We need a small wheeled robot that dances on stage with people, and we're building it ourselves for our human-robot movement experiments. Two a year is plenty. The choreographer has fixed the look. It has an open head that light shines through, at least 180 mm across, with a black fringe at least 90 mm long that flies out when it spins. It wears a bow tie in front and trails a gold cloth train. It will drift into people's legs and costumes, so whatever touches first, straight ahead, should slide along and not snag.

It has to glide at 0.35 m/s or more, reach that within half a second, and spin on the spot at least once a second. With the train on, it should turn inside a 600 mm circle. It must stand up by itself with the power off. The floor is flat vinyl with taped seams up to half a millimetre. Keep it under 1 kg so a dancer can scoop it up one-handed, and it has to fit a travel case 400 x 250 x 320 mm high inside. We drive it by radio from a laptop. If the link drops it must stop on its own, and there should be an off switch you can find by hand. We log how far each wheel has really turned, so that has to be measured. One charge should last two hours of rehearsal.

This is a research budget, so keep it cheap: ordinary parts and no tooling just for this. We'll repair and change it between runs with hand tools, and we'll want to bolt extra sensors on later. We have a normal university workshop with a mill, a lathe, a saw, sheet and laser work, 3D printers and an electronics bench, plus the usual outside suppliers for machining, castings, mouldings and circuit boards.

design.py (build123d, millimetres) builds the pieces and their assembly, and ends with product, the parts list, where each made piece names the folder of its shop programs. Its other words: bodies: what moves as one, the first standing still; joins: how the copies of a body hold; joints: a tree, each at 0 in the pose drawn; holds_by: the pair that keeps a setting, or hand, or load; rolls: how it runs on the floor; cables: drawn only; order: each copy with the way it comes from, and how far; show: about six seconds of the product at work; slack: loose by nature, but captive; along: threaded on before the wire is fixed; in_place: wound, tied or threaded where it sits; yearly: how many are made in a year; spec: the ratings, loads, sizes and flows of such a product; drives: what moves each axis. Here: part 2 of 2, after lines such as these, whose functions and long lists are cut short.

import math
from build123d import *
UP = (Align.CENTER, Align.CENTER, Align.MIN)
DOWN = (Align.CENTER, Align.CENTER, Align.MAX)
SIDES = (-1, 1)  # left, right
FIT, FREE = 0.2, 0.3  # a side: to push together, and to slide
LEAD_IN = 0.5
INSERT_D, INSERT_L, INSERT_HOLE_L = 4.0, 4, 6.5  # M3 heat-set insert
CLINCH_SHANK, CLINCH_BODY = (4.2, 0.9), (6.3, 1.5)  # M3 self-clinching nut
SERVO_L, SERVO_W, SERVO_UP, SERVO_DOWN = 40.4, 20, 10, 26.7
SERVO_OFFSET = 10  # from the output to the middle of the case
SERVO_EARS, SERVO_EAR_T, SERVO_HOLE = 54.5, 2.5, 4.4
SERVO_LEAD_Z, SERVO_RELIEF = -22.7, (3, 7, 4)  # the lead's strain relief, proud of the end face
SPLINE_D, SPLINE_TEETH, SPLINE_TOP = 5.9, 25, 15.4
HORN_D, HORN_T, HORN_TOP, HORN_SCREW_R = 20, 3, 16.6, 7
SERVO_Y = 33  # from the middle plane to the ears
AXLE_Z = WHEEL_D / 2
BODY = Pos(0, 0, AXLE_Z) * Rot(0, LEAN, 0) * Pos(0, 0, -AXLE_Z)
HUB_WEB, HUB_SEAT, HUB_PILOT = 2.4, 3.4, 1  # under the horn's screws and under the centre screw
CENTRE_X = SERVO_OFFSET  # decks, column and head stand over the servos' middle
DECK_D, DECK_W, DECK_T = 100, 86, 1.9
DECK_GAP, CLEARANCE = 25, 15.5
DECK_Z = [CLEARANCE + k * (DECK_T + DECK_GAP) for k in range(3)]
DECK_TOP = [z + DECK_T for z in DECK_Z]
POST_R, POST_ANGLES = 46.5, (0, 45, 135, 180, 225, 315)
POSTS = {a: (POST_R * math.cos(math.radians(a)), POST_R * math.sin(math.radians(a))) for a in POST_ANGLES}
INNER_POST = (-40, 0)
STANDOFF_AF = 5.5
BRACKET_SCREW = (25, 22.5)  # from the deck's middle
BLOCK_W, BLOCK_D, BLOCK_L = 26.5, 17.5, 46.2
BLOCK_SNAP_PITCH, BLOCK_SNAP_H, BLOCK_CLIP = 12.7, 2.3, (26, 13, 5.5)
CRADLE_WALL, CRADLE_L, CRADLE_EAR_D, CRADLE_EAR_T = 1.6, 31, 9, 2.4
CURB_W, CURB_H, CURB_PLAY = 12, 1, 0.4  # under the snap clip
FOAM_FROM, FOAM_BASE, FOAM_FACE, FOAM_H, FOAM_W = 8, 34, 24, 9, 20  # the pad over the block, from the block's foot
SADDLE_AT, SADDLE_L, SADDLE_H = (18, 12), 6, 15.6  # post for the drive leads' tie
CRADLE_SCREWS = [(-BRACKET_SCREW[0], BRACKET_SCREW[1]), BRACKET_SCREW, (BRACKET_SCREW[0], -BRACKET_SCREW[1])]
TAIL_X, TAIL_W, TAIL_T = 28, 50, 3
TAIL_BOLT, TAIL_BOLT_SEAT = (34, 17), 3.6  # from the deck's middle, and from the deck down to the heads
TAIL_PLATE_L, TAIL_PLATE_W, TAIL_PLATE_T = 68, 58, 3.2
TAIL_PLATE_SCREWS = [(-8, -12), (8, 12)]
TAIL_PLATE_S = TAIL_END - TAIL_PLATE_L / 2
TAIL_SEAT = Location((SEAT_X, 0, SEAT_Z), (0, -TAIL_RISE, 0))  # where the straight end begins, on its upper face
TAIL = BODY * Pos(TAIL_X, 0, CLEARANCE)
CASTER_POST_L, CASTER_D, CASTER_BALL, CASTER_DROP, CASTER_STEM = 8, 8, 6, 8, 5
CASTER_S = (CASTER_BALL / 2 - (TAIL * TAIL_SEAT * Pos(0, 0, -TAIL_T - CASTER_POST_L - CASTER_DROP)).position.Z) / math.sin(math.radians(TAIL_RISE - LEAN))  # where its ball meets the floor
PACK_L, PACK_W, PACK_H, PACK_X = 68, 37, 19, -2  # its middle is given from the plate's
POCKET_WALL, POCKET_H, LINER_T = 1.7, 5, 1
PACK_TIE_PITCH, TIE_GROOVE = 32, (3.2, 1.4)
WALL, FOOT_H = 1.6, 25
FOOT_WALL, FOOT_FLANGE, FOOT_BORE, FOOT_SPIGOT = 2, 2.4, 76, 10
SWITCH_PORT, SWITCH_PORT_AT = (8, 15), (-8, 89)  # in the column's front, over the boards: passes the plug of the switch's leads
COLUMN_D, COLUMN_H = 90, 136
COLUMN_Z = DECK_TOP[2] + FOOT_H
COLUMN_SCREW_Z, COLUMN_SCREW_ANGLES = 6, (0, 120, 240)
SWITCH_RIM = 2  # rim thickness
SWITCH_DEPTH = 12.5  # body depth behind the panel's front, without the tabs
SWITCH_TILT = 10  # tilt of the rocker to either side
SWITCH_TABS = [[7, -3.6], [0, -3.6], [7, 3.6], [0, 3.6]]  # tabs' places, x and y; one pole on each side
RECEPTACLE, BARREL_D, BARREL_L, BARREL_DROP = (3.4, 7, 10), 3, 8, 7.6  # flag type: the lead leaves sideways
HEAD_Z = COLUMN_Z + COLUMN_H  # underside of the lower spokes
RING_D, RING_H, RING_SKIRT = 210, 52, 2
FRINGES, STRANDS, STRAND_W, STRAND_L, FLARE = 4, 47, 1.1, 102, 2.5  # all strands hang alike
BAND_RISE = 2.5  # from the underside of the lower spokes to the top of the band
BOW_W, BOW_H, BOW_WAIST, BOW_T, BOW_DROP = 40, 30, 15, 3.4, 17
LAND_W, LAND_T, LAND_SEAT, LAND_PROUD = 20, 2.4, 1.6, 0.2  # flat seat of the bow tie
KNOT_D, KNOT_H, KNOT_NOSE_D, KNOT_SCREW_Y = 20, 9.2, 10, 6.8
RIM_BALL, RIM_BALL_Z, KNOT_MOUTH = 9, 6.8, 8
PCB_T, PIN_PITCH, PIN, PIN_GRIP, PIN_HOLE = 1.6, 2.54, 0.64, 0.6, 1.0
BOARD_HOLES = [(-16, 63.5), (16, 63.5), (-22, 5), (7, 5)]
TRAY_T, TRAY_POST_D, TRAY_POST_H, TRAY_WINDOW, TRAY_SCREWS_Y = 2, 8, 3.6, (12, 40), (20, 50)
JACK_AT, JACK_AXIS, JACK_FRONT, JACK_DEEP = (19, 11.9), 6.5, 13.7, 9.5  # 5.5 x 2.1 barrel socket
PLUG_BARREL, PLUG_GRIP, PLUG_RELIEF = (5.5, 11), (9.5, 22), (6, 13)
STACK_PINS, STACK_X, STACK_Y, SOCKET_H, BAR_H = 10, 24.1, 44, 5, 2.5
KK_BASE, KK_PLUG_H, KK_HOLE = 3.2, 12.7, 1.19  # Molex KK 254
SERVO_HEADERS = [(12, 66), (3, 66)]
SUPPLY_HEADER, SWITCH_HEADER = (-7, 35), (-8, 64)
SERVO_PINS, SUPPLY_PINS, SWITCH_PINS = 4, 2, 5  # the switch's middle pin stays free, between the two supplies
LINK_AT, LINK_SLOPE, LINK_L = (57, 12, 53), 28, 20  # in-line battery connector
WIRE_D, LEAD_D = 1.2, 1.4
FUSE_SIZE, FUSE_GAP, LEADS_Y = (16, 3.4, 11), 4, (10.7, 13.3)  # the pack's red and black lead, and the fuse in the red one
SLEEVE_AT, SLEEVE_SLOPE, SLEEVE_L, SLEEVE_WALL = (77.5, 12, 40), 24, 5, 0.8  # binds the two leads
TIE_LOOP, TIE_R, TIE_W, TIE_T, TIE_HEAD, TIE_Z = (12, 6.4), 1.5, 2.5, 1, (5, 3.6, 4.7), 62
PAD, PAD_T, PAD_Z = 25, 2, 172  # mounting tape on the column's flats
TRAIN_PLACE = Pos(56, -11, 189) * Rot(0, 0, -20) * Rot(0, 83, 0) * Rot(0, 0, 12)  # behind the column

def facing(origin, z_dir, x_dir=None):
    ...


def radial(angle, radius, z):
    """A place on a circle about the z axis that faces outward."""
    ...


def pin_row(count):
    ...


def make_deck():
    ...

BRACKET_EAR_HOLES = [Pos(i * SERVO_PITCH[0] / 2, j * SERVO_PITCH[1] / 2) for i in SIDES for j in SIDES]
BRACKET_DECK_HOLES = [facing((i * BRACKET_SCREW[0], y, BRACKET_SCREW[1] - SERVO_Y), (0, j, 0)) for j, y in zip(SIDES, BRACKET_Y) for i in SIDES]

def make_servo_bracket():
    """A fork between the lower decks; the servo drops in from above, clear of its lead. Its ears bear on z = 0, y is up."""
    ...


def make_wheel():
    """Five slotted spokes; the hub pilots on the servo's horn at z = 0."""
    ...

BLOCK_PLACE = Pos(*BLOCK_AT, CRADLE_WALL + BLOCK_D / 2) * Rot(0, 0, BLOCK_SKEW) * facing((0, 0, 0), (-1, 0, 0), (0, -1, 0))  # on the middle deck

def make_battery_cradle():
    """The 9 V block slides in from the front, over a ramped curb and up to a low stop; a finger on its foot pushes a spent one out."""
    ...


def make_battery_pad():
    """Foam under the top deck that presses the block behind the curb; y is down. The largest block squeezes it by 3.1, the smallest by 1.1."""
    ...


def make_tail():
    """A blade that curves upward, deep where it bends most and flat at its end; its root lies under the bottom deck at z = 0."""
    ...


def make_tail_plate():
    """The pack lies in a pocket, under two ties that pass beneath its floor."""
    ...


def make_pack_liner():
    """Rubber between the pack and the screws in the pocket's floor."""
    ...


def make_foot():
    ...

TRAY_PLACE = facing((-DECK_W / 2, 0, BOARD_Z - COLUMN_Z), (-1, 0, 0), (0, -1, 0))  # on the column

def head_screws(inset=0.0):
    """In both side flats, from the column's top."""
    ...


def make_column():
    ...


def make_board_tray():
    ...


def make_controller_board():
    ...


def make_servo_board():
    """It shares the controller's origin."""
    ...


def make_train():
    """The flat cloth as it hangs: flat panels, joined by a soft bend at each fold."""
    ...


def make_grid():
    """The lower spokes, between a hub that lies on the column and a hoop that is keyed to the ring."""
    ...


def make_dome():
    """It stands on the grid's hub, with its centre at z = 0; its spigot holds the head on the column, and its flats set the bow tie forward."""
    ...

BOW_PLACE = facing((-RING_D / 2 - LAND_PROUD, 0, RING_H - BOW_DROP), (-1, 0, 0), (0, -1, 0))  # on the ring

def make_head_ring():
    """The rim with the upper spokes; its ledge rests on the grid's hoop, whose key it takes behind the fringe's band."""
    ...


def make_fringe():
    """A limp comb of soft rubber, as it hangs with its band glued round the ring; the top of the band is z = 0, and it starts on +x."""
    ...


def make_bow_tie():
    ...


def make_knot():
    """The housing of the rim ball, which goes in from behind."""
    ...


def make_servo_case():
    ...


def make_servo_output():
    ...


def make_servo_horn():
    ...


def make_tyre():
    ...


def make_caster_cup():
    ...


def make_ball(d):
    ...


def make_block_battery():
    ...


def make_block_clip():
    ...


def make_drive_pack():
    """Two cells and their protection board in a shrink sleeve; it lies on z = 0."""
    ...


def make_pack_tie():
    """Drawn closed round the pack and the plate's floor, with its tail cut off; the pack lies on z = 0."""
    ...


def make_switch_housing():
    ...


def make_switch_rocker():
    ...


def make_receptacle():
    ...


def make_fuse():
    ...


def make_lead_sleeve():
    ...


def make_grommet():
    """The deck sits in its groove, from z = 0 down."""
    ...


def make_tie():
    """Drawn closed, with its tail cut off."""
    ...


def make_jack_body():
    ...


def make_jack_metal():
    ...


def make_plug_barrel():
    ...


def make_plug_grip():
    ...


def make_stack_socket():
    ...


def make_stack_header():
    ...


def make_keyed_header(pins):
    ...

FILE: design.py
def make_keyed_plug(pins):
    with BuildPart() as plug:
        with Locations((-0.4, 0)):
            Box(4.8, pins * PIN_PITCH + 0.5, KK_PLUG_H, align=UP)
        with Locations(*[(2.4, s * (pins * PIN_PITCH / 2 - 0.15)) for s in SIDES]):
            Box(0.8, 0.8, KK_PLUG_H / 2, align=UP)
        with GridLocations(1, PIN_PITCH, 1, pins):
            Box(PIN_GRIP, PIN_GRIP, 8, align=UP, mode=Mode.SUBTRACT)
            with Locations((0, 0, KK_PLUG_H)):
                Box(2, 1.8, 3, align=DOWN, mode=Mode.SUBTRACT)
    return plug.part


def make_link_socket():
    with BuildPart() as socket:
        Box(4.2, 7.4, LINK_L / 2 + 3, align=UP)
        chamfer(socket.edges().filter_by(Axis.Z).group_by(Axis.X)[-1], 1)  # the key
        Box(2.6, 5.6, 6, align=UP, mode=Mode.SUBTRACT)
    return socket.part


def make_link_plug():
    with BuildPart() as plug:
        Box(3.4, 6.4, LINK_L / 2 - 3, align=DOWN)
        Box(2.6, 5.6, 6, align=UP)
    return plug.part


def make_tape_pad():
    with BuildPart() as pad:
        Box(PAD, PAD, PAD_T, align=UP)
    return pad.part


# ---------------------------------------------------------------- standard parts


def make_pan_screw(d, length, head_d=5.6, head_h=2.4, washer=0.0, tip=0.35):
    """Cross recess; a long tip makes it a tapping screw, and a washer is captive."""
    with BuildPart() as screw:
        with Locations((0, 0, washer)):
            Cylinder(head_d / 2, head_h, align=UP)
        fillet(screw.edges().sort_by(Axis.Z)[-1], head_h / 2)
        if washer:
            Cylinder(3.5, washer, align=UP)
        Cylinder(d / 2, length - tip, align=DOWN)
        with Locations((0, 0, tip - length)):
            Cone(max(d / 2 - tip, 0.2), d / 2, tip, align=DOWN)
        with Locations((0, 0, washer + head_h)):
            for turn in (0, 90):
                Box(head_d / 2, head_d / 8, head_h / 2, rotation=(0, 0, turn), align=DOWN, mode=Mode.SUBTRACT)
    return screw.part


def make_cap_screw(length):
    with BuildPart() as screw:
        Cylinder(2.75, 3, align=UP)
        Cylinder(1.5, length, align=DOWN)
        chamfer(screw.edges().sort_by(Axis.Z)[0:1] + screw.edges().sort_by(Axis.Z)[-1:], 0.3)
        with BuildSketch(Plane.XY.offset(3)):
            RegularPolygon(1.25, 6, major_radius=False)
        extrude(amount=-1.6, mode=Mode.SUBTRACT)
    return screw.part


def make_countersunk_screw(length):
    with BuildPart() as screw:
        Cone(1.5, 3.36, 1.86, align=DOWN)
        Cylinder(1.5, length, align=DOWN)
        with BuildSketch():
            RegularPolygon(1, 6, major_radius=False)
        extrude(amount=-1.3, mode=Mode.SUBTRACT)
    return screw.part


def make_nut(locking):
    with BuildPart() as nut:
        with BuildSketch():
            RegularPolygon(2.75, 6, major_radius=False)
        extrude(amount=2.4)
        if locking:
            Cylinder(2.6, 4, align=UP)
            chamfer(nut.edges().sort_by(Axis.Z)[-1], 0.4)
        Hole(1.5)
    return nut.part


def make_clinch_nut():
    with BuildPart() as nut:
        Cylinder(CLINCH_BODY[0] / 2, CLINCH_BODY[1], align=UP)
        Cylinder(CLINCH_SHANK[0] / 2, CLINCH_SHANK[1], align=DOWN)
        Hole(1.5)
    return nut.part


def make_insert():
    with BuildPart() as insert:
        Cylinder(INSERT_D / 2, INSERT_L, align=DOWN)
        Hole(1.5)
    return insert.part


def make_standoff(length, stud=0.0, tapped=8):
    with BuildPart() as standoff:
        Cylinder(0.59 * STANDOFF_AF, length, align=UP)
        chamfer(standoff.edges().filter_by(GeomType.CIRCLE), 0.45)
        with BuildSketch():
            RegularPolygon(STANDOFF_AF / 2, 6, major_radius=False, rotation=30)
        extrude(amount=length, mode=Mode.INTERSECT)
        with Locations((0, 0, length)):
            Hole(1.5, tapped)
        if stud:
            Cylinder(1.5, stud, align=DOWN)
        else:
            Cylinder(1.5, tapped, align=UP, mode=Mode.SUBTRACT)
    return standoff.part


# ---------------------------------------------------------------- places

FLIP = Rot(180, 0, 0)
LOWER_POSTS = [INNER_POST, POSTS[45], POSTS[315]]
END_POSTS, STUD_POSTS = [POSTS[180], POSTS[0]], [POSTS[45], POSTS[315]]
BRACKET_POSTS = [(i * BRACKET_SCREW[0], j * BRACKET_SCREW[1]) for j in SIDES for i in SIDES]


def on_deck(level, spot=(0, 0), lift=0.0):
    return BODY * Pos(CENTRE_X + spot[0], spot[1], DECK_TOP[level] + lift)


def under_deck(level, spot, drop=0.0):
    return BODY * Pos(CENTRE_X + spot[0], spot[1], DECK_Z[level] - drop) * FLIP


SERVOS = [BODY * facing((0, s * SERVO_Y, AXLE_Z), (0, s, 0), (-1, 0, 0)) for s in SIDES]
BRACKETS = [BODY * facing((CENTRE_X, s * SERVO_Y, AXLE_Z), (0, s, 0), (-s, 0, 0)) for s in SIDES]
WHEELS = [servo * Pos(0, 0, HORN_TOP) for servo in SERVOS]
BLOCK = on_deck(1) * BLOCK_PLACE
FOAM = BLOCK * facing((-FOAM_W / 2, DECK_GAP - CRADLE_WALL - BLOCK_D / 2, FOAM_FROM), (1, 0, 0), (0, 0, 1))
TAIL_PLATE = TAIL * TAIL_SEAT * Pos(TAIL_PLATE_S, 0)
PACK = TAIL_PLATE * Pos(PACK_X, 0, TAIL_PLATE_T + LINER_T)
CASTER_NUT = TAIL * TAIL_SEAT * Pos(CASTER_S, 0)
CASTER = CASTER_NUT * Pos(0, 0, -TAIL_T - CASTER_POST_L)
FUSE = PACK * Pos(-PACK_L / 2 - FUSE_GAP - FUSE_SIZE[0] / 2, LEADS_Y[0], PACK_H / 2)
SLEEVE = BODY * Location(SLEEVE_AT, (0, SLEEVE_SLOPE, 0))
FRONT_TIE = BODY * Pos(CENTRE_X - POST_R + STANDOFF_AF / 2 - TIE_LOOP[0] / 2, 0, TIE_Z)
REAR_TIE = on_deck(1, SADDLE_AT, SADDLE_H + LEAD_D - TIE_LOOP[1] / 2) * facing((0, 0, 0), (1, 0, 0), (0, 1, 0))
COLUMN = BODY * Pos(CENTRE_X, 0, COLUMN_Z)
TRAY = COLUMN * TRAY_PLACE
BOARD = TRAY * Pos(0, 0, TRAY_T + TRAY_POST_H)
BOARD_FACE = BOARD * Pos(0, 0, PCB_T)
JACK = BOARD_FACE * Pos(*JACK_AT)
PLUG = JACK * facing((0, JACK_DEEP - JACK_FRONT - PLUG_BARREL[1], JACK_AXIS), (0, 1, 0))
SHIELD = BOARD_FACE * Pos(0, 0, SOCKET_H + BAR_H)
OUTLETS = [SHIELD * Pos(*at, PCB_T) for at in SERVO_HEADERS]
INLET = SHIELD * Pos(*SUPPLY_HEADER, PCB_T)
SWITCH_OUTLET = SHIELD * Pos(*SWITCH_HEADER, PCB_T)
LINK = BODY * Pos(*LINK_AT) * Rot(0, LINK_SLOPE - 90, 0)
HEAD = BODY * Pos(CENTRE_X, 0, HEAD_Z)
RING = HEAD * Pos(0, 0, -RING_SKIRT)
SWITCH = RING * Pos(0, 0, RING_H)
RECEPTACLES = [SWITCH * Pos(x, y, -SWITCH_DEPTH - LEAD_IN) * Rot(0, 0, 90 + math.copysign(90, y)) for x, y in SWITCH_TABS]  # their leads leave outward
BOW = RING * BOW_PLACE
KNOT = BOW * Pos(0, 0, BOW_T)

if __name__ == "__main__":
    deck, bracket, wheel, tyre, fringe, insert = make_deck(), make_servo_bracket(), make_wheel(), make_tyre(), make_fringe(), make_insert()
    servo_case, servo_output, servo_horn = make_servo_case(), make_servo_output(), make_servo_horn()
    standoff, stud_standoff, tape_pad = make_standoff(DECK_GAP), make_standoff(DECK_GAP, 6), make_tape_pad()
    lock_nut, clinch_nut, receptacle, tie, pack_tie = make_nut(locking=True), make_clinch_nut(), make_receptacle(), make_tie(), make_pack_tie()
    m3x6, m3x8, servo_screw = make_pan_screw(3, 6), make_pan_screw(3, 8), make_pan_screw(3, 7.5, washer=0.5)
    cap_screw, plate_screw = make_cap_screw(10), make_countersunk_screw(12)
    small_screw, knot_screw = (make_pan_screw(2.2, length, 4.2, 1.8, tip=1.7) for length in (6.5, 9.5))
    tray_screw = make_pan_screw(2.9, 9.5, 5.5, tip=2.3)
    stack_socket, stack_header = make_stack_socket(), make_stack_header()
    servo_header, servo_plug = make_keyed_header(SERVO_PINS), make_keyed_plug(SERVO_PINS)
    assembly = Compound(children=[
        *[BODY * Pos(CENTRE_X, 0, z) * deck for z in DECK_Z],  # Deck
        *[on_deck(0, spot) * standoff for spot in LOWER_POSTS],  # Lower standoff
        *[on_deck(1, spot) * standoff for spot in END_POSTS],  # Upper standoff
        *[on_deck(1, spot) * stud_standoff for spot in STUD_POSTS],  # Stud standoff
        *[under_deck(0, spot) * m3x6 for spot in LOWER_POSTS + BRACKET_POSTS],  # Deck screw
        *[under_deck(1, spot) * m3x6 for spot in END_POSTS],  # Deck screw
        on_deck(1, INNER_POST) * m3x6,  # Deck screw
        *[place * bracket for place in BRACKETS],  # Servo bracket
        *[place * hole * insert for place in BRACKETS for hole in BRACKET_EAR_HOLES + BRACKET_DECK_HOLES],  # Insert
        *[place * servo_case for place in SERVOS],  # Servo case
        *[place * servo_output for place in SERVOS],  # Servo output
        *[place * servo_horn for place in SERVOS],  # Servo horn
        *[place * hole * Pos(0, 0, SERVO_EAR_T) * servo_screw for place in BRACKETS for hole in BRACKET_EAR_HOLES],  # Servo screw
        *[place * Rot(0, 0, 90 + 90 * s) * wheel for s, place in zip(SIDES, WHEELS)],  # Wheel
        *[place * tyre for place in WHEELS],  # Tyre
        *[place * Pos(0, 0, HUB_SEAT) * cap_screw for place in WHEELS],  # Wheel screw
        *[place * Pos(s * HORN_SCREW_R, 0, HUB_WEB) * small_screw for place in WHEELS for s in SIDES],  # Horn screw
        on_deck(1) * make_battery_cradle(),  # Battery cradle-1
        *[on_deck(1, spot, CRADLE_EAR_T) * m3x8 for spot in CRADLE_SCREWS],  # Cradle screw
        BLOCK * make_block_battery(),  # Block battery-1
        BLOCK * make_block_clip(),  # Block clip-1
        FOAM * make_battery_pad(),  # Battery pad-1
        TAIL * make_tail(),  # Tail-1
        *[on_deck(0, (TAIL_BOLT[0], s * TAIL_BOLT[1])) * clinch_nut for s in SIDES],  # Clinch nut
        *[under_deck(0, (TAIL_BOLT[0], s * TAIL_BOLT[1]), TAIL_BOLT_SEAT) * m3x8 for s in SIDES],  # Tail bolt
        CASTER_NUT * Pos(0, 0, -TAIL_T) * FLIP * make_standoff(CASTER_POST_L, 6, tapped=6),  # Caster post-1
        CASTER_NUT * make_nut(locking=False),  # Caster nut-1
        CASTER * make_caster_cup(),  # Caster cup-1
        CASTER * Pos(0, 0, -CASTER_DROP) * make_ball(CASTER_BALL),  # Caster ball-1
        TAIL_PLATE * make_tail_plate(),  # Tail plate-1
        *[TAIL_PLATE * Pos(x, y, TAIL_PLATE_T) * plate_screw for x, y in TAIL_PLATE_SCREWS],  # Plate screw
        *[TAIL_PLATE * Pos(x, y, -TAIL_T) * FLIP * lock_nut for x, y in TAIL_PLATE_SCREWS],  # Lock nut
        PACK * Pos(0, 0, -LINER_T) * make_pack_liner(),  # Pack liner-1
        PACK * make_drive_pack(),  # Drive pack-1
        *[PACK * Pos(s * PACK_TIE_PITCH / 2, 0) * pack_tie for s in SIDES],  # Pack tie
        FUSE * make_fuse(),  # Fuse-1
        SLEEVE * make_lead_sleeve(),  # Lead sleeve-1
        *[place * tie for place in (FRONT_TIE, REAR_TIE)],  # Cable tie
        on_deck(2) * make_grommet(),  # Grommet-1
        LINK * make_link_socket(),  # Link socket-1
        LINK * make_link_plug(),  # Link plug-1
        on_deck(2) * make_foot(),  # Foot-1
        *[on_deck(2, spot, FOOT_FLANGE) * cap_screw for spot in END_POSTS + STUD_POSTS],  # Foot screw
        SWITCH * make_switch_housing(),  # Switch housing-1
        SWITCH * make_switch_rocker(),  # Switch rocker-1
        *[place * receptacle for place in RECEPTACLES],  # Receptacle
        COLUMN * make_column(),  # Column-1
        *[COLUMN * radial(a, COLUMN_D / 2, COLUMN_SCREW_Z) * small_screw for a in COLUMN_SCREW_ANGLES],  # Column screw
        TRAY * make_board_tray(),  # Board tray-1
        *[TRAY * Pos(0, y, TRAY_T) * tray_screw for y in TRAY_SCREWS_Y],  # Tray screw
        *[BOARD * Pos(*hole) * insert for hole in BOARD_HOLES],  # Insert
        BOARD * make_controller_board(),  # Controller board-1
        *[BOARD_FACE * Pos(*hole) * m3x6 for hole in BOARD_HOLES],  # Board screw
        JACK * make_jack_body(),  # Jack body-1
        JACK * make_jack_metal(),  # Jack metal-1
        PLUG * make_plug_barrel(),  # Plug barrel-1
        PLUG * make_plug_grip(),  # Plug grip-1
        *[BOARD_FACE * Pos(s * STACK_X, STACK_Y) * stack_socket for s in SIDES],  # Stack socket
        SHIELD * make_servo_board(),  # Servo board-1
        *[SHIELD * Pos(s * STACK_X, STACK_Y) * stack_header for s in SIDES],  # Stack header
        *[place * servo_header for place in OUTLETS],  # Servo header
        *[place * Pos(0, 0, KK_BASE) * servo_plug for place in OUTLETS],  # Servo plug
        INLET * make_keyed_header(SUPPLY_PINS),  # Supply header-1
        INLET * Pos(0, 0, KK_BASE) * make_keyed_plug(SUPPLY_PINS),  # Supply plug-1
        SWITCH_OUTLET * make_keyed_header(SWITCH_PINS),  # Switch header-1
        SWITCH_OUTLET * Pos(0, 0, KK_BASE) * make_keyed_plug(SWITCH_PINS),  # Switch plug-1
        *[BODY * facing((CENTRE_X, s * DECK_W / 2, PAD_Z), (0, s, 0), (1, 0, 0)) * tape_pad for s in SIDES],  # Tape pad
        PACK * Pos(0, 0, PACK_H) * tape_pad,  # Tape pad
        BODY * TRAIN_PLACE * make_train(),  # Train-1
        HEAD * make_grid(),  # Grid-1
        HEAD * make_dome(),  # Dome-1
        *[HEAD * place * insert for place in head_screws(WALL + FIT)],  # Insert
        *[HEAD * place * m3x6 for place in head_screws()],  # Head screw
        RING * make_head_ring(),  # Head ring-1
        *[HEAD * Pos(0, 0, BAND_RISE) * Rot(0, 0, k * 360 / FRINGES) * fringe for k in range(FRINGES)],  # Fringe
        BOW * make_bow_tie(),  # Bow tie-1
        KNOT * make_knot(),  # Knot-1
        KNOT * Pos(0, 0, RIM_BALL_Z) * make_ball(RIM_BALL),  # Rim ball-1
        *[BOW * Pos(s * KNOT_SCREW_Y, 0, -LAND_SEAT) * FLIP * knot_screw for s in SIDES],  # Knot screw
    ])


# ---------------------------------------------------------------- product


def copies(name, *numbers):
    """copies("Pin", 3) is Pin-1 to Pin-3; copies("Pin", 2, 3) is Pin-2 and Pin-3."""
    return [f"{name}-{k}" for k in range(numbers[0] if len(numbers) > 1 else 1, numbers[-1] + 1)]


def point(place, x=0.0, y=0.0, z=0.0):
    return [round(v, 3) for v in (place * Pos(x, y, z)).position]


def on_body(place, x=0.0, y=0.0, z=0.0):
    return point(BODY.inverse() * place, x, y, z)


def way(place, sign=1):
    return [round(sign * v, 6) for v in Plane(place).z_dir]


def made(folder, material, finish, **more):
    return {"folder": folder, "material": material, "finish": finish, **more}


def bought(name, material, finish, grams, **more):
    return {"bought": name, "material": material, "finish": finish, "grams": grams, **more}


def m3(male, start, end):
    return {"male": male, "d": 3, "pitch": 0.5, "from": [0, 0, start], "to": [0, 0, end]}


def put(names, direction, travel):
    return {"put": [names] if isinstance(names, str) else names, "from": list(direction), "travel": travel}


def wire(finish, d, *points):
    """A lead through these points of the upright body; at each it heads from the point before to the point after."""
    spots = [(BODY * Pos(*p)).position for p in points]
    heads = [(spots[min(k + 1, len(spots) - 1)] - spots[max(k - 1, 0)]).normalized() for k in range(len(spots))]
    return {"d": d, "finish": finish, "through": [["frame", [round(v, 2) for v in p], [round(v, 3) for v in h]] for p, h in zip(spots, heads)]}


def into_plug(header, pins, pin):
    """The last two points of a lead that ends in a keyed plug."""
    return [on_body(header, 0, pin_row(pins)[pin - 1], KK_BASE + KK_PLUG_H + out) for out in (4, -2.5)]


def out_of_servo(servo, z):
    """The first two points of one of a servo's four leads."""
    x, y, _ = on_body(servo, SERVO_L / 2 - SERVO_OFFSET + SERVO_RELIEF[0], 0, SERVO_LEAD_Z)
    return [(x, y, z), (x - 5, y, z)]


def riser(row, y):
    """Through the tie on the front standoff and up past the top deck; row 0 lies next to the decks."""
    x = on_body(FRONT_TIE)[0] - TIE_LOOP[0] / 2 + 3.6 - 1.45 * row
    return [(x, y, TIE_Z - 5), (x, y, TIE_Z), (x, y, TIE_Z + 5), (x, y, TIE_Z + 14)]


def bow_out(header, lane, wide):
    """From the riser to the top of the servo board, bowing out inside the fringe; 0 is the inner bow and 1 the outer."""
    y = on_body(header)[1]
    inner, outer = [(-51, 89), (-61, 106), (-67, 127), (-74, 146), (-75.5, 155)], [(-53, 89), (-65, 110), (-76, 131), (-86, 156), (-82, 167)]
    return [(a + (c - a) * wide, lane + (y - lane) * (k + 1) / len(inner), b + (d - b) * wide) for k, ((a, b), (c, d)) in enumerate(zip(inner, outer))]


def servo_leads(k):
    """Angle, pulse, supply and ground, on the pins of that servo's plug."""
    side, leads = SIDES[k], []
    for pin, finish in enumerate(("yellow pvc", "dark green pvc", "red pvc", "black pvc")):
        z, lane = AXLE_Z + 1.3 * (pin - 1.5), 1.4 * (pin - 1.5)
        rise = riser(2 - k, lane)
        leads.append(wire(finish, WIRE_D, *out_of_servo(SERVOS[k], z), (-29, 12 * side, z), (-41, lane + 7 * side, z + 6), (rise[0][0], lane + side, 47), *rise,
                          *bow_out(OUTLETS[k], lane, pin / (SERVO_PINS - 1)), *into_plug(OUTLETS[k], SERVO_PINS, pin + 1)))
    return leads


def to_inlet(pin):
    """A drive lead's way along the middle deck, up the riser and into the supply plug."""
    lane, out = 1.5 * pin - 2.25, 3 * (pin - 1)
    return [(-8, 17 + lane, 53), (-28, 14 + lane, 51), (-39, 6 + lane, 50.5), *riser(0, lane), (-49, 3 + lane, 89), (-62 - out, 6, 106), (-75 - out, 7, 120), (-75.5 - out, 7, 127.5 + out),
            *into_plug(INLET, SUPPLY_PINS, pin)]


def over_saddle(pole):
    return [on_body(REAR_TIE, 1.3 * pole, (TIE_LOOP[1] - LEAD_D) / 2, z) for z in (7, 3.5, 0, -3.5, -6)]


def switch_lead(k):
    """From a receptacle down into the column, out through its port and into the switch's plug; the first two leads are the drives'."""
    side, x = SIDES[k // 2], on_body(RECEPTACLES[k])[0]
    _, y, z = on_body(TRAY, *SWITCH_PORT_AT)
    z += 2.5 * (k - 1.5)
    return wire(("red pvc", "yellow pvc")[k // 2], LEAD_D, *[on_body(RECEPTACLES[k], 0, -BARREL_L - out, -BARREL_DROP) for out in (0, 4)],
                (x, 21 * side, 256.5), (x, 21 * side, 246), (-6 - 2.5 * k, y + 4 * side, 200), (-26, y, z), (-40, y, z), (-58, y, z),
                (-71 - 1.5 * k, y, z - 3), (-77 - 2.3 * k, y, 172.5 - k), *into_plug(SWITCH_OUTLET, SWITCH_PINS, (5, 4, 2, 1)[k]))


def through_sleeve(pole):
    return [on_body(SLEEVE, along, 1.3 * pole) for along in (SLEEVE_L, 0, -SLEEVE_L)]


def link_end(sign, pole):
    """Two points of a lead at the in-line connector, the inner one first."""
    end = sign * LINK_L / 2 + 3
    return [on_body(LINK, 0, pole * 1.3, end + sign * out) for out in (0, 4)]


SERVO = "continuous-rotation hobby servo, standard size, with Hall feedback (Parallax Feedback 360), 5 to 8 V; at 6 V 140 rpm, 0.24 N m, 1.2 A stall"
PACK_NAME = "lithium-ion battery pack 2S, 2 x 18650, 7.4 V 2.6 Ah, 5 A, with protection and balancing board, thermistor and two leads"
CASTER_NAME = "miniature ball castor, 6 mm steel ball, stem M3 x 5, 1.5 kg"
SWITCH_NAME = "rectangular rocker switch 21 x 15, cut-out 19.2 x 13, 2-pole, 6 A"
JACK_NAME = "DC barrel socket 5.5 x 2.1, for boards, 24 V 2.5 A"
PLUG_NAME = "DC barrel plug 5.5 x 2.1, moulded grip, 2 A"
LINK_NAME = "in-line connector pair JST RCY, 2-pole, 3 A"
WHITE, BLACK = "#f1e6d8 plastic", "black plastic"
ABOVE, BELOW, FRONT, BEHIND = way(BODY), way(BODY, -1), way(TRAY), way(TRAY, -1)
ON_TAIL, UNDER_TAIL = way(TAIL_PLATE), way(TAIL_PLATE, -1)
SIDE_NAMES = ("left", "right")

product = {
    "name": "Two-wheeled dance robot with fringed head",
    "yearly": 2,
    "pieces": {
        "Deck": made("deck", "aluminium 5052-H32", "black anodise"),
        "Servo bracket": made("servo_bracket", "PETG", BLACK),
        "Wheel": made("wheel", "PETG", BLACK),
        "Battery cradle": made("battery_cradle", "PETG", BLACK),
        "Battery pad": made("battery_pad", "foam", "black rubber"),
        "Tail": made("tail", "PETG", "#ecdcc8 plastic"),
        "Tail plate": made("tail_plate", "PETG", BLACK),
        "Pack liner": made("pack_liner", "rubber NR", "black rubber"),
        "Foot": made("foot", "PLA", WHITE),
        "Column": made("column", "PLA", WHITE),
        "Board tray": made("board_tray", "PETG", BLACK),
        "Controller board": made("controller_board", "FR4", "black"),
        "Servo board": made("servo_board", "FR4", "black"),
        "Train": made("train", "fabric", "#d2a92f fabric"),
        "Grid": made("grid", "PETG", WHITE),
        "Dome": made("dome", "PA12", WHITE),
        "Head ring": made("head_ring", "PETG", WHITE),
        "Fringe": made("fringe", "rubber NR", "black rubber"),  # its strands are sprayed with a slip coat
        "Bow tie": made("bow_tie", "PLA", BLACK),
        "Knot": made("knot", "PA12", WHITE),
        "Servo case": bought(SERVO, "pa6, glass-filled", BLACK, 38.5),
        "Servo output": bought(SERVO, "acetal", BLACK, 0.5, threads=[m3(False, SPLINE_TOP, SPLINE_TOP - 6)]),
        "Servo horn": bought(SERVO, "acetal", BLACK, 1.3),
        "Tyre": bought("silicone tyre 60 x 8, ribbed", "silicone", "black rubber", 6.5),
        "Caster cup": bought(CASTER_NAME, "steel", "blackened steel", 2.7, threads=[m3(True, 0, CASTER_STEM)]),
        "Caster ball": bought(CASTER_NAME, "steel", "steel", 0.9),
        "Rim ball": {"bought": f"BALL {RIM_BALL}", "finish": "chrome"},
        "Block battery": bought("9 V alkaline block battery (6LR61), 0.55 Ah", "steel case with cells", "#8f3417 paint", 46),
        "Block clip": bought("snap connector for a 9 V block, with two leads", "pvc", BLACK, 2),
        "Drive pack": bought(PACK_NAME, "cells in a pvc sleeve", BLACK, 96),
        "Pack tie": bought("cable tie 2.5 x 200, nylon, 80 N", "pa66", BLACK, 0.4, flexible=True),
        "Switch housing": bought(SWITCH_NAME, "pa66", BLACK, 3.0),
        "Switch rocker": bought(SWITCH_NAME, "pa66", BLACK, 1.0),

        "Receptacle": bought("insulated flag receptacle 4.8 x 0.8, push-on, crimped, 10 A", "brass in pvc", "#b01824 plastic", 0.6),
        "Fuse": bought("resettable fuse in a shrink sleeve, 2.5 A hold, 16 V", "ptc in polyolefin", BLACK, 1),
        "Lead sleeve": bought("heat-shrink sleeve 4.8, 5 long", "polyolefin", "#b01824 plastic", 0.1),
        "Grommet": bought("open grommet for a 14 mm hole in 2 mm sheet, bore 10", "rubber", "black rubber", 1.1),
        "Cable tie": bought("black nylon tie, 2.5 wide, 80 N", "pa66", BLACK, 0.2, flexible=True),
        "Jack body": bought(JACK_NAME, "pbt", BLACK, 1.2),
        "Jack metal": bought(JACK_NAME, "brass, nickel-plated", "nickel", 0.4),
        "Plug barrel": bought(PLUG_NAME, "brass, nickel-plated", "nickel", 1.2),
        "Plug grip": bought(PLUG_NAME, "pvc", BLACK, 2.3),
        "Link socket": bought(LINK_NAME, "pa66", "#b01824 plastic", 0.4),
        "Link plug": bought(LINK_NAME, "pa66", "#b01824 plastic", 0.3),
        "Stack socket": bought("pin header, female 1x10, 2.54 mm pitch, 5 mm high", "pbt, glass-filled", BLACK, 0.5),
        "Stack header": bought("short pin header 1x10, 2.54 mm pitch, 4 mm pins", "brass in pbt", BLACK, 0.5),
        "Servo header": bought("keyed pin header KK 254, 4-way, 4 A", "brass in pa66", BLACK, 0.4),
        "Supply header": bought("keyed pin header KK 254, 2-way, 4 A", "brass in pa66", BLACK, 0.2),
        "Servo plug": bought("keyed crimp plug KK 254, 4-way, 4 A", "pa66", BLACK, 0.6),
        "Supply plug": bought("keyed crimp plug KK 254, 2-way, 4 A", "pa66", BLACK, 0.4),
        "Switch header": bought("keyed pin header KK 254, 5-way, 4 A", "brass in pa66", BLACK, 0.5),
        "Switch plug": bought("keyed crimp plug KK 254, 5-way, 4 A", "pa66", BLACK, 0.7),
        "Tape pad": bought("double-sided mounting pad 25 x 25 x 2", "foam", BLACK, 0.4),
        "Lower standoff": bought("hexagon standoff M3 x 25, female-female, 5.5 across flats, aluminium", "aluminium", "black anodise", 1.5, threads=[m3(False, 0, 8), m3(False, DECK_GAP, DECK_GAP - 8)]),
        "Upper standoff": bought("hexagon standoff M3 x 25, female-female, 5.5 across flats, brass", "brass", "brass", 4.8, threads=[m3(False, 0, 8), m3(False, DECK_GAP, DECK_GAP - 8)]),
        "Stud standoff": bought("male-female hexagon standoff M3 x 25 + 6, 5.5 across flats, brass", "brass", "brass", 5.5, threads=[m3(True, 0, -6), m3(False, DECK_GAP, DECK_GAP - 8)]),
        "Caster post": bought("male-female hexagon standoff M3 x 8 + 6, 5.5 across flats, aluminium", "aluminium", "black anodise", 0.6, threads=[m3(True, 0, -6), m3(False, CASTER_POST_L, CASTER_POST_L - 6)]),
        "Servo screw": bought("pan head screw M3 x 8, cross recess, with captive washer", "steel", "zinc steel", 0.9, threads=[m3(True, 0, -7.5)]),
        "Insert": {"bought": "INSERT M3x4"},
        "Clinch nut": {"bought": "CLINCH M3"},
        # Metal threads without a lock nut are set with a thread locker that is safe for plastics
        "Deck screw": {"bought": "ISO7045 M3x6"},
        "Cradle screw": {"bought": "ISO7045 M3x8"},
        "Tail bolt": {"bought": "ISO7045 M3x8"},
        "Head screw": {"bought": "ISO7045 M3x6"},
        "Wheel screw": {"bought": "ISO4762 M3x10", "finish": "blackened steel"},
        "Foot screw": {"bought": "ISO4762 M3x10", "finish": "blackened steel"},
        "Plate screw": {"bought": "ISO10642 M3x12"},
        "Lock nut": {"bought": "ISO10511 M3"},
        "Caster nut": {"bought": "ISO4032 M3"},
        "Horn screw": {"bought": "TAPPING 2.2x6.5", "finish": "blackened steel"},
        "Column screw": {"bought": "TAPPING 2.2x6.5"},
        "Knot screw": {"bought": "TAPPING 2.2x9.5"},
        "Board screw": {"bought": "ISO7045 M3x6"},
        "Tray screw": {"bought": "TAPPING 2.9x9.5"},
    },
    "bodies": {
        "frame": ["Deck-1"],
        **{f"{side} wheel": [f"Servo output-{k}", f"Servo horn-{k}", f"Wheel-{k}", f"Tyre-{k}", f"Wheel screw-{k}", *copies("Horn screw", 2 * k - 1, 2 * k)] for k, side in enumerate(SIDE_NAMES, 1)},
        "tail ball": ["Caster ball-1"],
        "rim ball": ["Rim ball-1"],
        "rocker": ["Switch rocker-1"],
    },
    "joins": [
        *[[name, host, "press"] for host, first, last in (("Servo bracket-1", 1, 8), ("Servo bracket-2", 9, 16), ("Board tray-1", 17, 20), ("Dome-1", 21, 22)) for name in copies("Insert", first, last)],
        *[[f"Tyre-{k}", f"Wheel-{k}", "press"] for k in (1, 2)],
        *[[name, "Deck-1", "press"] for name in copies("Clinch nut", 2)],
        ["Battery pad-1", "Deck-3", "glue"],
        ["Switch housing-1", "Head ring-1", "snap"],
        *[[name, "Controller board-1", "solder"] for name in ("Jack metal-1", *copies("Stack socket", 2))],
        *[[name, "Servo board-1", "solder"] for name in (*copies("Stack header", 2), *copies("Servo header", 2), "Supply header-1", "Switch header-1")],
        *[[f"{a}-{k}", f"{b}-{k}", "press"] for a, b in (("Stack header", "Stack socket"), ("Servo plug", "Servo header")) for k in (1, 2)],
        *[[name, "Switch housing-1", "press"] for name in copies("Receptacle", 4)],
        ["Supply plug-1", "Supply header-1", "press"],
        ["Switch plug-1", "Switch header-1", "press"],
        ["Plug barrel-1", "Jack metal-1", "press"],
        ["Block clip-1", "Block battery-1", "press"],
        ["Grommet-1", "Deck-3", "snap"],
        ["Cable tie-1", "Upper standoff-1", "tie"],  # a closed loop round the standoff, caught between the decks
        ["Cable tie-2", "Battery cradle-1", "tie"],
        *[[name, other, "tie"] for name in copies("Pack tie", 2) for other in ("Drive pack-1", "Tail plate-1")],
        *[[pad, other, "glue"] for pad, base in zip(copies("Tape pad", 3), ("Column-1", "Column-1", "Drive pack-1")) for other in (base, "Train-1")],
        *[[upper, lower, "glue"] for upper, lower in (("Dome-1", "Grid-1"), ("Head ring-1", "Grid-1"), ("Head ring-1", "Dome-1"))],
        *[[name, "Head ring-1", "glue"] for name in copies("Fringe", FRINGES)],
    ],
    "joints": [
        *[{"name": f"{side} wheel", "type": "hinge", "on": "frame", "moves": f"{side} wheel", "at": point(place), "axis": [0, -1, 0]} for side, place in zip(SIDE_NAMES, WHEELS)],
        {"name": "tail ball", "type": "hinge", "on": "frame", "moves": "tail ball", "at": point(CASTER, z=-CASTER_DROP), "axis": [0, -1, 0]},
        {"name": "rim ball", "type": "ball", "on": "frame", "moves": "rim ball", "at": point(KNOT, z=RIM_BALL_Z), "axis": FRONT, "slack": True},
        {"name": "off switch", "type": "hinge", "on": "frame", "moves": "rocker", "at": point(SWITCH, z=SWITCH_RIM / 2), "axis": [0, 1, 0], "range": [0, 2 * SWITCH_TILT], "holds_by": ["Switch rocker-1", "Switch housing-1"]},
    ],
    # Peak is the servo's stall torque and speed its free speed, both at 6 V, which it still gets in a stall; rated is taken as a third of stall.
    # Every start, stop and reversal is ramped at 2 m/s2, eased in over 0.1 s, which asks 0.03 N m of each wheel.
    # The centre of mass lies 43 behind the axle and 91 up: the tail ball carries 1.5 N, and would lift at 4.6 m/s2.
    # Tail and deck give 0.8 mm a newton at the ball, so the body nods at 10 Hz, by 0.15 degrees on a ramp.
    # Pitched 28 degrees onto the bottom deck's front edge it falls back, since it balances at 35.
    "drives": [{"joint": f"{side} wheel", "by": [f"Servo case-{k}", f"Servo output-{k}"], "rated": 0.08, "peak": 0.24, "speed": 840, "brake": False} for k, side in enumerate(SIDE_NAMES, 1)],
    "rolls": {"along": [-1, 0, 0], "wheels": [["left wheel", "Tyre-1"], ["right wheel", "Tyre-2"], ["tail ball", "Caster ball-1"]]},
    # Logic rail: 9 V block, 0.06 A -> clip and barrel plug -> controller: 0.2 A fuse -> servo board, one pole of the rocker switch and back -> diode, 5 V (ATmega328P), 3.3 V (RN42 radio).
    # Drive rail: 2S lithium-ion pack, 7.4 V (8.4 V full), 2.4 A with both servos stalled -> 2.5 A resettable fuse -> in-line connector, by which it is
    #   charged -> supply plug -> servo board: diode against crossed leads -> the rocker switch's other pole -> step-down converter. The grounds meet there.
    # Servo rail: that converter (LMR33630), 6.4 V, 3 A -> 660 uF -> a resettable fuse for each servo, which holds 0.5 A and trips at 1 A.
    #   Behind its fuse a servo, which takes 5 to 8 V, gets 6.3 V running free, 6.2 V at rated torque and 6 V in a stall.
    #   The controller ends the dance when the pack rests at 7.0 V (A0), and stops a wheel whose encoder stands still for 0.5 s under drive.
    # Left and right servo, 1.2 A each in a stall, H-bridge inside, on servo plugs 1 and 2: Hall encoder (yellow; D2, D3), pulse (green; D9, D10), red and black.
    # There are no brakes and no fans.
    "cables": [
        *[wire(finish, LEAD_D, on_body(BLOCK, -3, y, BLOCK_L + BLOCK_CLIP[2]), (-46, -27 + y, 51 + y), (-56, -30 + y, 38 + 3 * y), (-61, -30 + y, 25), (-58, -25 + y, 18), (-52 + y, -20 + y, 23), (-48 + y, -19, 38),
               on_body(PLUG, y, 0, -PLUG_GRIP[1] - PLUG_RELIEF[1] - 6), on_body(PLUG, y, 0, -PLUG_GRIP[1] - PLUG_RELIEF[1])) for finish, y in (("red pvc", 0.8), ("black pvc", -0.8))],
        wire("red pvc", LEAD_D, on_body(PACK, -PACK_L / 2, LEADS_Y[0], PACK_H / 2), on_body(FUSE, FUSE_SIZE[0] / 2)),
        wire("red pvc", LEAD_D, on_body(FUSE, -FUSE_SIZE[0] / 2), on_body(FUSE, -FUSE_SIZE[0] / 2 - 8), (100, LEADS_Y[0], 32), *through_sleeve(-1), *link_end(-1, -1)[::-1]),
        wire("black pvc", LEAD_D, *[on_body(PACK, -PACK_L / 2 - out, LEADS_Y[1], PACK_H / 2) for out in (0, 28)], (100, LEADS_Y[1], 34), *through_sleeve(1), *link_end(-1, 1)[::-1]),
        wire("red pvc", LEAD_D, *link_end(1, -1), *over_saddle(-1), (8, 14, 58), *to_inlet(1)),
        wire("black pvc", LEAD_D, *link_end(1, 1), *over_saddle(1), (8, 16, 58), *to_inlet(2)),
        *[switch_lead(k) for k in range(4)],
        *servo_leads(0),
        *servo_leads(1),
    ],
    "order": [
        put("Deck-1", ABOVE, 10),
        put(copies("Clinch nut", 2), ABOVE, 10),
        put(copies("Lower standoff", 3), ABOVE, 10),
        put(copies("Deck screw", 3), BELOW, 10),
        *[step for k, s in enumerate(SIDES) for step in (
            {"group": f"{SIDE_NAMES[k]} drive", "steps": [
                put(f"Servo bracket-{k + 1}", ABOVE, 10),
                put(copies("Insert", 8 * k + 1, 8 * k + 4), (0, s, 0), 8),
                put(copies("Insert", 8 * k + 5, 8 * k + 6), BELOW, 8),
                put(copies("Insert", 8 * k + 7, 8 * k + 8), ABOVE, 8),
                put([f"Servo case-{k + 1}", f"Servo output-{k + 1}", f"Servo horn-{k + 1}"], ABOVE, 30),
                put(copies("Servo screw", 4 * k + 1, 4 * k + 4), (0, s, 0), 12)]},
            put(f"@{SIDE_NAMES[k]} drive", ABOVE, 35))],
        put(copies("Deck screw", 4, 7), BELOW, 10),
        {"group": "middle deck", "steps": [put("Deck-2", ABOVE, 10), put(copies("Upper standoff", 2), ABOVE, 10), put(copies("Deck screw", 8, 9), BELOW, 10)]},
        put("@middle deck", ABOVE, 15),
        put("Deck screw-10", ABOVE, 35),
        put(copies("Stud standoff", 2), ABOVE, 12),
        put("Battery cradle-1", ABOVE, 30),
        put(copies("Cradle screw", 3), ABOVE, 30),
        put(["Link socket-1", "Link plug-1"], ABOVE, 30),
        *[{"put": [name], "in_place": "tied"} for name in copies("Cable tie", 2)],
        *[step for k, s in enumerate(SIDES, 1) for step in (
            {"group": f"wheel {k}", "steps": [put(f"Wheel-{k}", (0, s, 0), 10), put(f"Tyre-{k}", (0, s, 0), 12)]},
            put(f"@wheel {k}", (0, s, 0), 10),
            put([f"Wheel screw-{k}", *copies("Horn screw", 2 * k - 1, 2 * k)], (0, s, 0), 16))],
        {"group": "top deck", "steps": [put("Deck-3", ABOVE, 10), put("Grommet-1", ABOVE, 10), put("Battery pad-1", BELOW, 10)]},
        put("@top deck", ABOVE, 15),
        put("Foot-1", ABOVE, 10),
        put(copies("Foot screw", 4), ABOVE, 45),
        {"group": "tail", "steps": [
            put("Tail-1", ABOVE, 10),
            put("Caster post-1", UNDER_TAIL, 10),
            put("Caster nut-1", ON_TAIL, 10),
            put(["Caster cup-1", "Caster ball-1"], UNDER_TAIL, 10),
            put("Tail plate-1", ON_TAIL, 10),
            put(copies("Plate screw", 2), ON_TAIL, 20),
            put(copies("Lock nut", 2), UNDER_TAIL, 10),
            put("Pack liner-1", ON_TAIL, 10),
            put("Drive pack-1", ON_TAIL, 20),
            {"put": copies("Pack tie", 2), "in_place": "tied"}]},
        put("@tail", BELOW, 20),
        put(copies("Tail bolt", 2), BELOW, 15),
        put(["Fuse-1", "Lead sleeve-1"], ON_TAIL, 20),
        put("Column-1", ABOVE, 15),
        *[put(f"Column screw-{k}", way(BODY * radial(a, 0, 0)), 12) for k, a in enumerate(COLUMN_SCREW_ANGLES, 1)],
        {"group": "tray", "steps": [put("Board tray-1", FRONT, 10), put(copies("Insert", 17, 20), FRONT, 8)]},
        put("@tray", FRONT, 15),
        put(copies("Tray screw", 2), FRONT, 15),
        {"group": "controller", "steps": [put("Controller board-1", FRONT, 10), put(["Jack body-1", "Jack metal-1"], FRONT, 10), put(copies("Stack socket", 2), FRONT, 10)]},
        put("@controller", FRONT, 15),
        put(copies("Board screw", 4), FRONT, 20),
        {"group": "servo board", "steps": [put("Servo board-1", FRONT, 10), put(copies("Stack header", 2), BEHIND, 10), put([*copies("Servo header", 2), "Supply header-1", "Switch header-1"], FRONT, 10)]},
        put("@servo board", FRONT, 15),
        put([*copies("Servo plug", 2), "Supply plug-1"], FRONT, 15),
        {"group": "9 V block", "steps": [put("Block battery-1", ABOVE, 10), put("Block clip-1", way(BLOCK), 10)]},
        {"put": ["@9 V block"], "path": [[CURB_H * v for v in ABOVE], [60 * v for v in way(BLOCK)]]},
        put(["Plug barrel-1", "Plug grip-1"], BELOW, 12),
        *[put(f"Tape pad-{k}", (0, s, 0), 10) for k, s in enumerate(SIDES, 1)],
        put("Tape pad-3", ON_TAIL, 10),
        put("Train-1", (0.7, 0, 0.7), 90),
        {"group": "head", "steps": [
            put("Dome-1", ABOVE, 10),
            *[put(f"Insert-{k}", (0, s, 0), 8) for k, s in enumerate(SIDES, 21)],
            put("Grid-1", BELOW, 20),
            {"group": "ring", "steps": [
                put("Head ring-1", ABOVE, 10),
                {"group": "bow tie", "steps": [put("Knot-1", FRONT, 10), put("Rim ball-1", BEHIND, 15), put("Bow tie-1", BEHIND, 10)]},
                put("@bow tie", FRONT, 10),
                put(copies("Knot screw", 2), BEHIND, 15)]},
            put("@ring", ABOVE, 55),
            put(["Switch housing-1", "Switch rocker-1"], ABOVE, 25),
            *[put(name, BELOW, 15) for name in copies("Receptacle", 4)]]},
        put("@head", ABOVE, 20),
        put("Switch plug-1", FRONT, 15),
        *[put(f"Head screw-{k}", (0, s, 0), 12) for k, s in enumerate(SIDES, 1)],  # later a driver reaches them between the limp strands, and the head lifts off
        *[put(f"Fringe-{k + 1}", way(BODY * radial((k + 0.5) * 360 / FRINGES, 0, 0)), 20) for k in range(FRINGES)],
    ],
    "show": [{"move": {"roll": to}, "seconds": seconds} for to, seconds in ((400, 1.6), (280, 0.6), (400, 0.6), (280, 0.6), (400, 0.6), (0, 1.8))],
    "spec": {"grams": 750, "volts": 7.4},
}
